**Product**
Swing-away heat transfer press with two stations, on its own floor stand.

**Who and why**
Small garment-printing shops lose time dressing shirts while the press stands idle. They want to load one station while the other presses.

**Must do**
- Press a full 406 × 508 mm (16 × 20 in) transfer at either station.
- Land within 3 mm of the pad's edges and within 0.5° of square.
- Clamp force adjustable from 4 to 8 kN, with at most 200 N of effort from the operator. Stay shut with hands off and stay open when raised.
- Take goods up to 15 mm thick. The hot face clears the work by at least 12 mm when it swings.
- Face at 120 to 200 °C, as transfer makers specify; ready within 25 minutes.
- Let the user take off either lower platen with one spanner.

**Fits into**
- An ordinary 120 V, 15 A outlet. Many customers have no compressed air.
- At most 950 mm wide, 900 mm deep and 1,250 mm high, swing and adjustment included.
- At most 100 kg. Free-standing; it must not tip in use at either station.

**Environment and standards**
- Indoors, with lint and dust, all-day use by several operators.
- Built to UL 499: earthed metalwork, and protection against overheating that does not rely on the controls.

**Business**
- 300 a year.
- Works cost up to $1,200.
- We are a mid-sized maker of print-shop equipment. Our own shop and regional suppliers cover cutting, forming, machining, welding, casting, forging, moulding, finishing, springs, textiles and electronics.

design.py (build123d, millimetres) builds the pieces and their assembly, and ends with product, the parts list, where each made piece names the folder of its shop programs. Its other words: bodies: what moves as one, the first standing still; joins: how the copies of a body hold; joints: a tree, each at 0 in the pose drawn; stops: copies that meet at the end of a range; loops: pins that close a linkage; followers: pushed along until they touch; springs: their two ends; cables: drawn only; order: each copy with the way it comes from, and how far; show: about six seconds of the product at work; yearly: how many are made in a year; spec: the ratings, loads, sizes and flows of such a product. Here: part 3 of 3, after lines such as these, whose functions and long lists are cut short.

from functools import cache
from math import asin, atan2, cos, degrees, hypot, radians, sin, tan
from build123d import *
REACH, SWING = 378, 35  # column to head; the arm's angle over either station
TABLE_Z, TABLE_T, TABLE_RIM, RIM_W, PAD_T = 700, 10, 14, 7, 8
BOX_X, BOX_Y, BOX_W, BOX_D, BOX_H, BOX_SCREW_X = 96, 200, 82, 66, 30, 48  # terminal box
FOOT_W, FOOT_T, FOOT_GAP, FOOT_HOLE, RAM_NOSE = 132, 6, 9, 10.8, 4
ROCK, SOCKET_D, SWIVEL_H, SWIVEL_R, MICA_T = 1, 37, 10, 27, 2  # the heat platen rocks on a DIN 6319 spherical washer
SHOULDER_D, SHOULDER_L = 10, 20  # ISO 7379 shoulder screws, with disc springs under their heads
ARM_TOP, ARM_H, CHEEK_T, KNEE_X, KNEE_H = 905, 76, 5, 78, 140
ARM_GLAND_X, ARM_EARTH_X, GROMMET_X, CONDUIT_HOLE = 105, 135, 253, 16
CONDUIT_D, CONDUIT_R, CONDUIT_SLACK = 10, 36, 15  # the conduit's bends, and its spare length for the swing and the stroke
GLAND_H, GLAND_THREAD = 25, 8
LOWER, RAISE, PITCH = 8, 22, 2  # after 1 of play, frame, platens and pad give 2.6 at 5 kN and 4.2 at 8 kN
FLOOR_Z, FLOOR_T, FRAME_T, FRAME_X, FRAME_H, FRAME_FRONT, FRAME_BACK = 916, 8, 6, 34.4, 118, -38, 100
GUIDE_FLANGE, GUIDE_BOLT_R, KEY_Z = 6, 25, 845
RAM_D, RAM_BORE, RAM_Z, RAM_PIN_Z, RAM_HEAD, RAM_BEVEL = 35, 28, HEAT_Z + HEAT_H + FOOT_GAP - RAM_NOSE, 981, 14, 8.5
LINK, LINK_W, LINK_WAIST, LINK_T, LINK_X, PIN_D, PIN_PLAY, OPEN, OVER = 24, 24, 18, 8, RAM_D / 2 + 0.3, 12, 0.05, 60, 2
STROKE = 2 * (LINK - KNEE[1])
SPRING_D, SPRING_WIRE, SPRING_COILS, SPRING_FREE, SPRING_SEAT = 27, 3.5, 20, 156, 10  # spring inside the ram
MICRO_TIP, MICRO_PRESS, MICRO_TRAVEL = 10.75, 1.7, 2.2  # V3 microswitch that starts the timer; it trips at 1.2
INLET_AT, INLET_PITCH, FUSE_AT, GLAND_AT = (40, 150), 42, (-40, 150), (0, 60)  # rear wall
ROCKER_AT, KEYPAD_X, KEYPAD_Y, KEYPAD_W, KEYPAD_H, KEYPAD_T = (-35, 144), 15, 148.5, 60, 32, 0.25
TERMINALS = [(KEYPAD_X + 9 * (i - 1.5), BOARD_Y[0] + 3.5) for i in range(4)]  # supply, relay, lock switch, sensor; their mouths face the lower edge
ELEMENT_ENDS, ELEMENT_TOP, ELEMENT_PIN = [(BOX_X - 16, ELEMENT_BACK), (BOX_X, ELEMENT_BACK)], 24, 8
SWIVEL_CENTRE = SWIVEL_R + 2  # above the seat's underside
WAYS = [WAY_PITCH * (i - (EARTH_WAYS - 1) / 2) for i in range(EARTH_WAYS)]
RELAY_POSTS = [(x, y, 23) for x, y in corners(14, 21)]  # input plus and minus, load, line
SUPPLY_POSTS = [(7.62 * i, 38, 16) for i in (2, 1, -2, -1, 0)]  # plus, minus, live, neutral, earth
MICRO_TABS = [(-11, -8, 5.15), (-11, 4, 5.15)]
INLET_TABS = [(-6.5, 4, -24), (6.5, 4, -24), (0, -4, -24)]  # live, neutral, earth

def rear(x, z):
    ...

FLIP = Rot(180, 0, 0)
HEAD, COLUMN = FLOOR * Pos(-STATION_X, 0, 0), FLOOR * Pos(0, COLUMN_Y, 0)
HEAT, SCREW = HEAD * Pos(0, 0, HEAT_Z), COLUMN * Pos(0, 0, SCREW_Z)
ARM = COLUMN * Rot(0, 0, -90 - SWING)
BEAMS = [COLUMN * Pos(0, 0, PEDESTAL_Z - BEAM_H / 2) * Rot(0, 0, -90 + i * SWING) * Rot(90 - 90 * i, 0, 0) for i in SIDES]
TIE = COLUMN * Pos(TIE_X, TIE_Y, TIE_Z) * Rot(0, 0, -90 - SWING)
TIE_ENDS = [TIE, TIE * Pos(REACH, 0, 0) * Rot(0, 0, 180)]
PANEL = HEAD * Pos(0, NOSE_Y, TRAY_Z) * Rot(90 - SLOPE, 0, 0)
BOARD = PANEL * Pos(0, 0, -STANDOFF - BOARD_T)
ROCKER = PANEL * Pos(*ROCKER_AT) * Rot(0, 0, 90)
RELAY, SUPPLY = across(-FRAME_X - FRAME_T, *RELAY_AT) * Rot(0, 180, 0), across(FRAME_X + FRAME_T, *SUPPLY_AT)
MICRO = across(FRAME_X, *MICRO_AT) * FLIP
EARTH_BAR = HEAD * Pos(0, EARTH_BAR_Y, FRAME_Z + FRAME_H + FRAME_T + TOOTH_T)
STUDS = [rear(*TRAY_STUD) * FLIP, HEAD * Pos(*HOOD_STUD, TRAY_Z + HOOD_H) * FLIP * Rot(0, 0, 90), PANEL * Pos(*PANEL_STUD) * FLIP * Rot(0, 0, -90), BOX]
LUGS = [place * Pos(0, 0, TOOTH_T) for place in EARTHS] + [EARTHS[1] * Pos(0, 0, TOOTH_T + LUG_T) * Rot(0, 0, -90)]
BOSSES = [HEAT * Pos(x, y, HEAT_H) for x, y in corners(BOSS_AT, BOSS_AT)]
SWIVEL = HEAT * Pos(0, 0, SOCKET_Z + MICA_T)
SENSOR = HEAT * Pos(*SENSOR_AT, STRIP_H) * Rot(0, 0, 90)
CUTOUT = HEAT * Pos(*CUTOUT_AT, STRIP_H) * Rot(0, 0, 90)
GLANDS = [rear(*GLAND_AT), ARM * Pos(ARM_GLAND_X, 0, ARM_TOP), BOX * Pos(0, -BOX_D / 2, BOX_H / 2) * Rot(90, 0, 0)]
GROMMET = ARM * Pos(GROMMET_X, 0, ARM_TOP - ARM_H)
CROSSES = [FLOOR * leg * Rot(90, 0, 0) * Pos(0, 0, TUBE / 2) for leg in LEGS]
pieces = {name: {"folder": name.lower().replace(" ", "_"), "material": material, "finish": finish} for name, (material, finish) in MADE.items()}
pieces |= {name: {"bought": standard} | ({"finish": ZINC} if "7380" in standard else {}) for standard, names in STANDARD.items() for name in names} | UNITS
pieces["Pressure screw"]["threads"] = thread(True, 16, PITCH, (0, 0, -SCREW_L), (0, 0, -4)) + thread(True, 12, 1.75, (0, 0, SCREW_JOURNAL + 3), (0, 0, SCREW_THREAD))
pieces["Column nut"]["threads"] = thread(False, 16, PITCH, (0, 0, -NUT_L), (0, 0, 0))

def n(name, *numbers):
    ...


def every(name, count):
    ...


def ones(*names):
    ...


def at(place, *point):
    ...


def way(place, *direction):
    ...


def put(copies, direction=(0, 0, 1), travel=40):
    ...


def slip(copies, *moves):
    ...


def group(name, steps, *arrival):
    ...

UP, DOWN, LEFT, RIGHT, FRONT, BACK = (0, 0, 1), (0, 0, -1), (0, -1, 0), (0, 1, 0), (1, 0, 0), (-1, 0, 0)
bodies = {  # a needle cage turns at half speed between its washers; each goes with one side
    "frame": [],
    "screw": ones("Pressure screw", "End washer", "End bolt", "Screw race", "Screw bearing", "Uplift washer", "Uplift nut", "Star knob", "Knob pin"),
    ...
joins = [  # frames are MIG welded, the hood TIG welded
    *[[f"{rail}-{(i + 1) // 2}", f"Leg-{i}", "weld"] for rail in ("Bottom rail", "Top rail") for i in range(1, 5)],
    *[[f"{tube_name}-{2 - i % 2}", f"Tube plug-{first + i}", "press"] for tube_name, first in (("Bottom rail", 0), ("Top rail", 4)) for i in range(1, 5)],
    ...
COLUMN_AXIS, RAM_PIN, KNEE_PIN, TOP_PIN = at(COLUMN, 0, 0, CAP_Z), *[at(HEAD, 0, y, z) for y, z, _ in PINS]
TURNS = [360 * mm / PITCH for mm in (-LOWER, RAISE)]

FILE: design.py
joints = [
    {"name": "knob", "type": "screw", "on": "frame", "moves": "screw", "at": COLUMN_AXIS, "axis": UP, "pitch": PITCH, "range": TURNS},
    # The arm has no latch: its axis is upright, and the friction of its bushes keeps it where it is left
    {"name": "arm", "type": "turn-slide", "on": "frame", "moves": "arm", "at": COLUMN_AXIS, "axis": UP, "range": {"slide": [-LOWER, RAISE], "turn": [0, 2 * SWING]}},
    # The tie rod keeps the head's turn equal and opposite to the arm's, and the handle sets the links' turn
    {"name": "head", "type": "hinge", "on": "arm", "moves": "head", "at": at(HEAD, 0, 0, FLOOR_Z), "axis": UP},
    {"name": "rod", "type": "ball", "on": "frame", "moves": "rod", "at": at(TIE), "axis": UP, "range": {"tilt": [-6, 6], "lean": [-6, 6], "turn": [0, 2 * SWING]}},
    {"name": "ram", "type": "slide", "on": "head", "moves": "ram", "at": at(HEAD, 0, 0, KEY_Z), "axis": DOWN, "range": [0, STROKE]},
    {"name": "platen", "type": "ball", "on": "ram", "moves": "platen", "at": at(SWIVEL, 0, 0, SWIVEL_CENTRE), "axis": UP,
     "range": {"tilt": [-ROCK, ROCK], "lean": [-ROCK, ROCK], "turn": [-0.2, 0.2]}, "holds_by": ["Disc springs-1", "Platen bolt-1"]},
    # The return spring holds the handle up; at the other end the load holds it past centre
    {"name": "handle", "type": "hinge", "on": "ram", "moves": "handle", "at": RAM_PIN, "axis": RIGHT, "range": [0, OPEN + OVER]},
    *[{"name": f"link {i}", "type": "hinge", "on": "ram", "moves": f"link {i}", "at": RAM_PIN, "axis": RIGHT} for i in (1, 2)],
    *[{"name": f"link {i}", "type": "hinge", "on": "head", "moves": f"link {i}", "at": TOP_PIN, "axis": RIGHT} for i in (3, 4)],
    {"name": "plunger", "type": "slide", "on": "head", "moves": "plunger", "at": at(MICRO, 8, 8, 5.15), "axis": FRONT, "range": [0, MICRO_TRAVEL]},
]


def side_frame(i):
    return group(f"side frame {i}", [
        put(f"Bottom rail-{i}"), put(n("Leg", 2 * i - 1, 2 * i)), put(f"Top rail-{i}"), put(n("Rivet nut", i, i + 2), DOWN), put(n("Levelling foot", i, i + 2), DOWN),
        put(n("Tube plug", i, i + 4), FRONT), put(n("Tube plug", i + 2, i + 6), BACK)])


def cross_brace(i):
    out, ends = way(CROSSES[i - 1]), range(4 * i - 3, 4 * i + 1)
    back = list(-Vector(out))
    return [put(n("Liner", *ends), out), put(f"Brace-{i}", out), put(n("Brace washer", 2 * i - 1, 2 * i), out), put(f"Brace-{i + 2}", out),
            put(n("Brace bolt", *ends) + n("Crossing bolt", i), out), put(n("Crossing nut", i), back),
            *[slip(f"Brace nut-{k}", Vector(back) * 15, Vector(RIGHT if (k + i) % 2 else LEFT) * 40) for k in ends]]


def bushed_link(i):
    return group(f"bushed link {i}", [put(f"Link-{i}"), put(n("Link bush", 2 * i - 1, 2 * i), RIGHT, 15)], Vector(FRONT) + UP, 130)


def earthing(i):
    return [put(copy, way(STUDS[i - 1]), 10) for copy in (f"Tooth washer-{i + 3}", f"Earth lug-{i + 3}", f"Earth nut-{i}")]


ALONG, OUT = way(ARM, 1, 0, 0), way(PANEL)
AGAINST, IN = list(-Vector(ALONG)), list(-Vector(OUT))
order = [
    *side_frame(1), *side_frame(2), *cross_brace(1), *cross_brace(2), put(n("Liner", 9, 10, 11, 12)),
    *group("base", [
        put(every("Runner", 2)), put(every("Cross tube", 2)), put("Base plate-1"), put("Beam-1"), put("Beam-2"), put("Pedestal-1"),  # the pedestal is faced before the posts go in
        put(ones("Anchor post", "Stop post"), UP, 80), put(n("Tube plug", 9, 11), LEFT), put(n("Tube plug", 10, 12), RIGHT),
        *[put(f"Beam plug-{i}", way(BEAMS[i - 1], 1, 0, 0)) for i in (1, 2)]]),
    put(every("Base bolt", 4), DOWN), put(every("Base nut", 4), UP, 12),
    put(every("Lower platen", 2)), put(every("Pad", 2)),
    *[slip(f"{name}-{k}", (0, 0, -29), Vector(BACK if k in (1, 4) else FRONT) * 60, (0, 0, -120)) for name in ("Seat washer", "Seat bolt") for k in range(1, 5)],
    *group("column", [put("Column-1"), put("Column flange-1", DOWN), put("Column nut-1"), put("Pressure screw-1", UP, 70), put("End washer-1", DOWN, 200), put("End bolt-1", DOWN, 200)]),
    put(every("Flange washer", 6)), put(every("Flange bolt", 6)), put("Buffer-1", UP, 50),
    *group("arm", [
        put("Column sleeve-1"), put("Stop ring-1", DOWN), put("Sleeve flange-1"), put(ones("Arm top", "Arm bottom"), ALONG), put("Head sleeve-1", ALONG),
        put("Cheek-1", way(ARM, 0, -1, 0)), put("Cheek-2", way(ARM, 0, 1, 0)), put(n("Sleeve bush", 1, 3), DOWN, 50), put(n("Sleeve bush", 2, 4), UP, 125),
        put("Gland-2"), put("Grommet-1", DOWN), put("Tooth washer-3"), put("Earth lug-3"), put("Earth screw-3"),
        *group("ram", [put("Ram-1"), put("Ram foot-1", DOWN), *group("guide", [put("Guide tube-1"), put("Ram bush-1", DOWN), put("Ram bush-2")], UP, 210),
                       put("Key pin-1", RIGHT, 60), put("Spring seat-1", UP, 160), put("Return spring-1", UP, 150), put("Spring seat-2")], DOWN, 200),  # a clamp squeezes the spring by 40 until the ram pin is in
        put("Head race-1", UP, 90), put("Head bearing-1", UP, 90), put("Head race-2", UP, 90),
        *group("head frame", [put("Frame floor-1"), put(every("Frame side", 2)), put("Frame top-1"),
                              *group("tray", [put("Tray-1"), put(n("Tray nut", 1, 2, 3), RIGHT, 10), put(n("Tray nut", 4, 5, 6), LEFT, 10), put(every("Inlet nut", 2) + n("Tray nut", 7, 8), FRONT, 10),
                                              put("Earth stud-1", BACK)], DOWN, 190), put(every("Tray screw", 4), DOWN)], UP, 90),
        put(every("Guide bolt", 6))], UP, 280),
    put("Screw race-1", UP, 70), put("Screw bearing-1", UP, 70), put("Screw race-2", UP, 70), put("Cap-1", UP, 70),
    put(every("Cap washer", 5) + ones("Cord clip")), put(every("Cap bolt", 6)),
    put("Uplift washer-1", UP, 50), put("Uplift nut-1", UP, 50), put("Star knob-1"), put("Knob pin-1", RIGHT, 25), put("Pointer-1", UP, 10), put("Pointer bolt-1", UP, 20),
    put("Rod washer-1", DOWN, 10),
    *group("tie rod", [put("Tie rod-1"), put("Rod nut-1", AGAINST), put("Rod nut-2", ALONG), put(ones("Rod end", "Rod ball"), AGAINST), put(n("Rod end", 2) + n("Rod ball", 2), ALONG)], LEFT),
    put("Rod bolt-1"), put("Rod bolt-2", DOWN), put("Rod nut-3", UP, 15),
    *[step for i in range(1, 5) for step in bushed_link(i)], put("Top pin-1", RIGHT, 100),
    put(n("Clip", 5, 6), FRONT, 20), put(ones("Ram pin", "Knee pin"), RIGHT, 145), put(n("Clip", 1, 2), FRONT, 70),
    put(ones("Microswitch", "Microswitch plunger"), FRONT), put(every("Microswitch washer", 2), RIGHT), put(every("Microswitch screw", 2), RIGHT),
    slip(every("Microswitch nut", 2), Vector(LEFT) * 5, Vector(FRONT) * 40),
    put("Handle arm-1", LEFT), put("Handle arm-2", RIGHT), put(n("Clip", 3, 4), FRONT),
    put("Handle grip-1"), put("Handle screw-1", LEFT), put("Handle screw-2", RIGHT), put(every("Swing grip", 2)),
    *group("heat platen", [
        put("Element-1"), put("Heat platen-1", DOWN), put(ones("Thermal cut-out", "Sensor", "Mica washer") + n("Tooth washer", 2)), put("Earth lug-2"), put("Earth lug-8"),
        put(every("Cut-out screw", 2) + ["Sensor screw-1", "Earth screw-2"]), put(ones("Swivel seat", "Swivel washer")), put("Blanket-1"), put(every("Cover spacer", 4)),
        *group("cover", [put("Platen cover-1"), put(every("Cover nut", 2), DOWN)]), put(every("Cover screw", 4))])[:1],
    slip("@heat platen", Vector(DOWN) * (RAM_NOSE + 2), Vector(FRONT) * 530),
    put(every("Disc springs", 4), UP, 15), put(every("Platen bolt", 4), UP, 30),
    *group("terminal box", [put("Terminal box-1"), put("Earth stud-4"), *earthing(4), put("Gland-3", LEFT), put("Gland nut-2", RIGHT, 12)], UP, 10),
    put(every("Box washer", 2), UP, 12), put(every("Box screw", 2), UP, 12),
    put("Power supply-1", RIGHT), slip(every("Supply screw", 2), Vector(LEFT) * 14, Vector(BACK) * 36, Vector(UP) * 150), put("Relay-1", LEFT), put(every("Relay screw", 2), LEFT),
    put("Tooth washer-1", RIGHT), put("Earth lug-1", RIGHT), put("Earth screw-1", RIGHT), *earthing(1), put(n("Tooth washer", 8, 9)), put("Earth bar-1"), put(every("Bar screw", 2)),
    put(ones("Mains inlet", "Fuse holder", "Gland"), BACK, 50), put(every("Inlet screw", 2), BACK), put("Fuse nut-1", FRONT, 50), put("Gland nut-1", FRONT, 12),
    *group("hood", [put("Hood top-1"), put("Hood side-1", LEFT), put("Hood side-2", RIGHT), put(ones("Left nose side", "Right nose side"), DOWN, 200),
                    put(every("Nose nut", 4), IN, 10), put("Earth stud-2"), *earthing(2)], UP, 200),
    put(n("Hood screw", 1, 2, 3), LEFT), put(n("Hood screw", 4, 5, 6), RIGHT), put(n("Hood screw", 7, 8), BACK),
    *group("panel", [put("Front panel-1"), put(every("Standoff", 4) + n("Earth stud", 3), OUT), *earthing(3), put("Keypad-1", OUT), put("Rocker switch-1", OUT),
                     put("Controller-1", IN), put(every("Board screw", 4), IN)], OUT),
    put(every("Panel screw", 4), OUT),
]


def on(body, place, *point):
    return body, at(place, *point)


def inside(*points):
    return [on("head", HEAD, *point) for point in points]


def cable(d, colour, stops):
    """A stop without a heading of its own takes the way between its neighbours."""
    points = [Vector(stop[1]) for stop in stops]
    ways = [(points[min(i + 1, len(points) - 1)] - points[max(i - 1, 0)]).normalized() for i in range(len(points))]
    return {"d": d, "finish": f"{colour} rubber", "through": [[*stop, list(heading)][:3] for stop, heading in zip(stops, ways)]}


def bend(body, place, toward, *angles):
    """Places on an arc of the conduit, which runs along their Z; negative angles lead up to the place."""
    side = Rot(0, 0, toward) * Pos(CONDUIT_R, 0, 0)
    return [(body, place * side * Rot(0, angle, 0) * side.inverse()) for angle in angles]


def straight(body, place, *lengths):
    return [(body, place * Pos(0, 0, z)) for z in lengths]


HEAD_OUT, ARM_IN, ARM_OUT, BOX_IN = GLANDS[0] * Rot(0, 0, 180), GLANDS[1] * FLIP, GROMMET * FLIP, GLANDS[2] * FLIP
CONDUIT = [
    *straight("head", HEAD_OUT, -GLAND_THREAD, 0, GLAND_H),
    *bend("arm", ARM_IN * Pos(0, 0, -GLAND_H), 0, -15, 0), *bend("arm", ARM_IN * Pos(0, 0, GLAND_THREAD), 0, 0, 30, 60, 90),
    *bend("arm", ARM_OUT * Pos(0, 0, -CHEEK_T), 180, -90, -60, -30, 0), *bend("arm", ARM_OUT, 75, 0, 25),
    *bend("platen", BOX_IN * Pos(0, 0, -GLAND_H - CONDUIT_SLACK), 180, -120, -90, -60, -30, 0), *straight("platen", BOX_IN, -GLAND_H, 0, GLAND_THREAD)]


def conduit(x=0, y=0):
    """From the head's gland through the arm's gland and grommet to the terminal box."""
    return [(*on(body, place, x, y, 0), way(place)) for body, place in CONDUIT]


def post(place, point, *bends):
    return [on("head", place * Pos(*point), 0, 0, z) for z in (0, 8)] + inside(*bends)


def earth(i, body="head"):
    return [on(body, LUGS[i], x, 0, z) for x, z in ((22, 6), (16, 2))]


def earth_bar(i, side):
    """Out of one way of the earth bar, to the front or the rear."""
    return [on("head", EARTH_BAR, WAYS[i], side * y, z) for y, z in ((0, 4), (8, 4), (18, 5))]


def terminal(i, pin, side):
    """Out of a terminal's mouth on the board's back, up over the frame, to one side of the head."""
    x, y = TERMINALS[i]
    mouth = [on("head", BOARD, x + 1.25 - pin * 2.5, y + up, z) for up, z in ((1, -2), (-7, -2), (-14, -11), (-7, -21), (12, -24))]
    return mouth + inside((x - KEYPAD_X - 3 * pin, -48, 1040), (side * (20 + 4 * i + 2 * pin), 0, 1066), (side * 72, 45 + 3 * pin, 1055))


def in_box(*points):
    """Inside the terminal box, and down through the cover's window."""
    return [on("platen", HEAT, BOX_X + x, BOX_Y + y, z) for x, y, z in points]


LIVE, NEUTRAL, EARTH = [[on("head", rear(*INLET_AT), x, y, z) for z in (-28, -40)] for x, y, _ in INLET_TABS]
SWITCH_IN, SWITCH_OUT = [[on("head", ROCKER, x, 0, z) for z in (-17, -30)] for x in (3.5, -3.5)]
ELEMENT_PINS = [on("platen", HEAT, *end, ELEMENT_TOP + ELEMENT_PIN) for end in ELEMENT_ENDS]
SENSOR_RUN = inside((-70, 108, 1040), (-15, 110, 990)) + conduit(0, 2.5) + in_box((-18, 4, 42))
cables = [  # the cores are PTFE under glass braid, the conduit is a silicone sleeve
    cable(CONDUIT_D, "black", conduit()),
    cable(2.6, "black", LIVE + inside((0, 66, 1075), (-36, 68, 1068)) + [on("head", rear(*FUSE_AT), 0, 0, -46)]),
    cable(2.6, "black", [on("head", rear(*FUSE_AT), 0, 5, -34)] + inside((-40, 85, 1082), (-35, 0, 1075)) + SWITCH_IN[::-1]),
    cable(2.6, "black", SWITCH_OUT + inside((-45, 0, 1060), (-70, 50, 1050)) + post(RELAY, RELAY_POSTS[3])[::-1]),
    cable(1.8, "black", post(RELAY, RELAY_POSTS[3], (-70, 60, 1050), (0, 30, 1082), (72, 50, 1062)) + post(SUPPLY, SUPPLY_POSTS[2])[::-1]),
    cable(1.8, "white", NEUTRAL + inside((68, 86, 1055)) + post(SUPPLY, SUPPLY_POSTS[3])[::-1]),
    cable(2.6, "black", post(RELAY, RELAY_POSTS[2], (-62, 112, 1005), (-20, 108, 982)) + conduit(2.8, -0.6) + in_box((-8, -10, 48), (9, -19, 34)) + [on("platen", CUTOUT, -15, 0, 8)]),
    cable(2.6, "black", [on("platen", CUTOUT, 15, 0, 8), *in_box((12, 19, 34), (5, 25, 48)), ELEMENT_PINS[1]]),
    cable(2.6, "white", NEUTRAL + inside((15, 106, 1054), (8, 108, 1000)) + conduit(-2.8, -0.6) + in_box((-16, 18, 52)) + ELEMENT_PINS[:1]),  # the inlet's neutral has a piggyback receptacle
    cable(2.6, "green", EARTH + earth_bar(6, 1)[::-1]),
    cable(2.6, "green", earth_bar(7, 1) + inside((54, 82, 1050)) + earth(0)),
    cable(2.6, "green", earth_bar(0, -1) + inside((-30, -48, 1050)) + earth(5)),
    cable(2.6, "green", earth_bar(1, 1) + inside((-16, 84, 1072)) + earth(4)),
    cable(2.6, "green", earth_bar(2, 1) + inside((-20, 102, 1056)) + earth(3)),
    cable(2.6, "green", earth_bar(3, 1) + inside((4, 102, 1050), (4, 108, 990)) + conduit(-1.6, 2.6)[:4] + [on("arm", ARM, ARM_EARTH_X + x, y, ARM_TOP + z) for x, y, z in ((-18, -15, 28), (5, -22, 14), (30, -12, 9))] + earth(2, "arm")),
    cable(2.6, "green", earth_bar(4, 1) + inside((12, 102, 1046), (18, 108, 980)) + conduit(0, -2.8) + in_box((-10, -18, 44)) + earth(1, "platen")),
    cable(1.8, "green", earth_bar(5, -1) + inside((60, 40, 1050)) + post(SUPPLY, SUPPLY_POSTS[4])[::-1]),
    cable(2.6, "green", earth(7, "platen")[::-1] + in_box((22, 10, 42), (12, 30, 58)) + earth(6, "platen")),
    *[cable(1.4, colour, terminal(0, pin, 1) + inside((75, 90 - 8 * pin, 1030)) + post(SUPPLY, SUPPLY_POSTS[pin])[::-1]) for pin, colour in enumerate(("red", "blue"))],
    *[cable(1.4, colour, terminal(1, pin, -1) + inside((-74, 78 - 20 * pin, 1000)) + post(RELAY, RELAY_POSTS[pin])[::-1]) for pin, colour in enumerate(("red", "blue"))],
    *[cable(1.4, "yellow", terminal(2, pin, 1)[:5] + [on("head", MICRO, x - 16, y, z), on("head", MICRO, x - 3, y, z)]) for pin, (x, y, z) in enumerate(MICRO_TABS)],
    cable(4, "grey", terminal(3, 0.5, -1)[1:] + SENSOR_RUN),  # the sensor's leads lie in a sleeve of their own
    *[cable(1.2, "grey", terminal(3, pin, -1) + SENSOR_RUN + [on("platen", SENSOR, 16, 2 * pin - 1, 2)]) for pin in (0, 1)],
]

CLAMP = 5000  # newtons on the pad
product = {
    "name": "Twin-station swing-away heat transfer press", "yearly": 300, "pieces": pieces, "bodies": bodies, "joins": joins, "joints": joints, "order": order, "cables": cables,
    "loops": [
        {"between": ["arm", "screw"], "at": COLUMN_AXIS, "axis": UP},
        {"between": ["rod", "head"], "type": "ball", "at": at(TIE_ENDS[1]), "axis": UP},
        *[{"between": [f"link {i}", "handle"], "at": KNEE_PIN, "axis": RIGHT} for i in range(1, 5)]],
    "followers": [{"joint": "plunger", "between": ["Microswitch plunger-1", "Link-4"], "toward": -1}],
    "stops": [
        {"joint": "handle", "at": 0, "between": ["Ram-1", "Key pin-1"]},
        {"joint": "handle", "at": OPEN + OVER, "between": ["Knee pin-1", "Frame side-1"]},
        *[{"joint": "arm.turn", "at": angle, "between": ["Stop ring-1", "Buffer-1"]} for angle in (0, 2 * SWING)],
        {"joint": "knob", "at": TURNS[0], "between": ["Pressure screw-1", "Column nut-1"]},
        {"joint": "knob", "at": TURNS[1], "between": ["End washer-1", "Column nut-1"]}],
    "springs": [
        {"copy": "Return spring-1", "from": ["head", at(HEAD, 0, 0, KEY_Z + SPRING_SEAT)], "to": ["ram", at(HEAD, 0, 0, RAM_PIN_Z - SPRING_SEAT)]},
        *[{"copy": f"Disc springs-{i}", "from": ["ram", at(boss, 0, 0, FOOT_GAP + FOOT_T)], "to": ["platen", at(boss, 0, 0, SHOULDER_L)]} for i, boss in enumerate(BOSSES, 1)]],
    "spec": {
        "volts": 120, "watts": 1500, "hot": {"Element-1": 205},
        # The clamp force builds up only over the toggle's last 2.6 mm, as frame and pad give; about 180 N at the grip makes it
        "work": [{"drive": "handle", "by": "arm", "out": "ram", "travel": STROKE, "newtons": CLAMP}, {"drive": "knob", "by": "hand", "out": "arm.slide", "travel": LOWER + RAISE}],
        # The two platen loads are one pair, which closes through beam, column and arm and never reaches the stand
        "loads": [{"joint": "handle", "newtons": 400}, {"on": "Lower platen-1", "newtons": CLAMP, "way": DOWN, "at": at(HEAD, 0, 0, TABLE_Z)}, {"on": "Heat platen-1", "newtons": CLAMP, "way": UP, "at": at(HEAT)}]},
    "show": [
        {"light": True, "seconds": 0.3}, {"move": {"handle": OPEN + OVER}, "seconds": 1}, {"move": {"handle": 0}, "seconds": 0.8}, {"move": {"arm.turn": 2 * SWING}, "seconds": 1.3},
        {"move": {"handle": OPEN + OVER}, "seconds": 1}, {"move": {"handle": 0}, "seconds": 0.8}, {"move": {"arm.turn": 0}, "seconds": 1.3}],
}
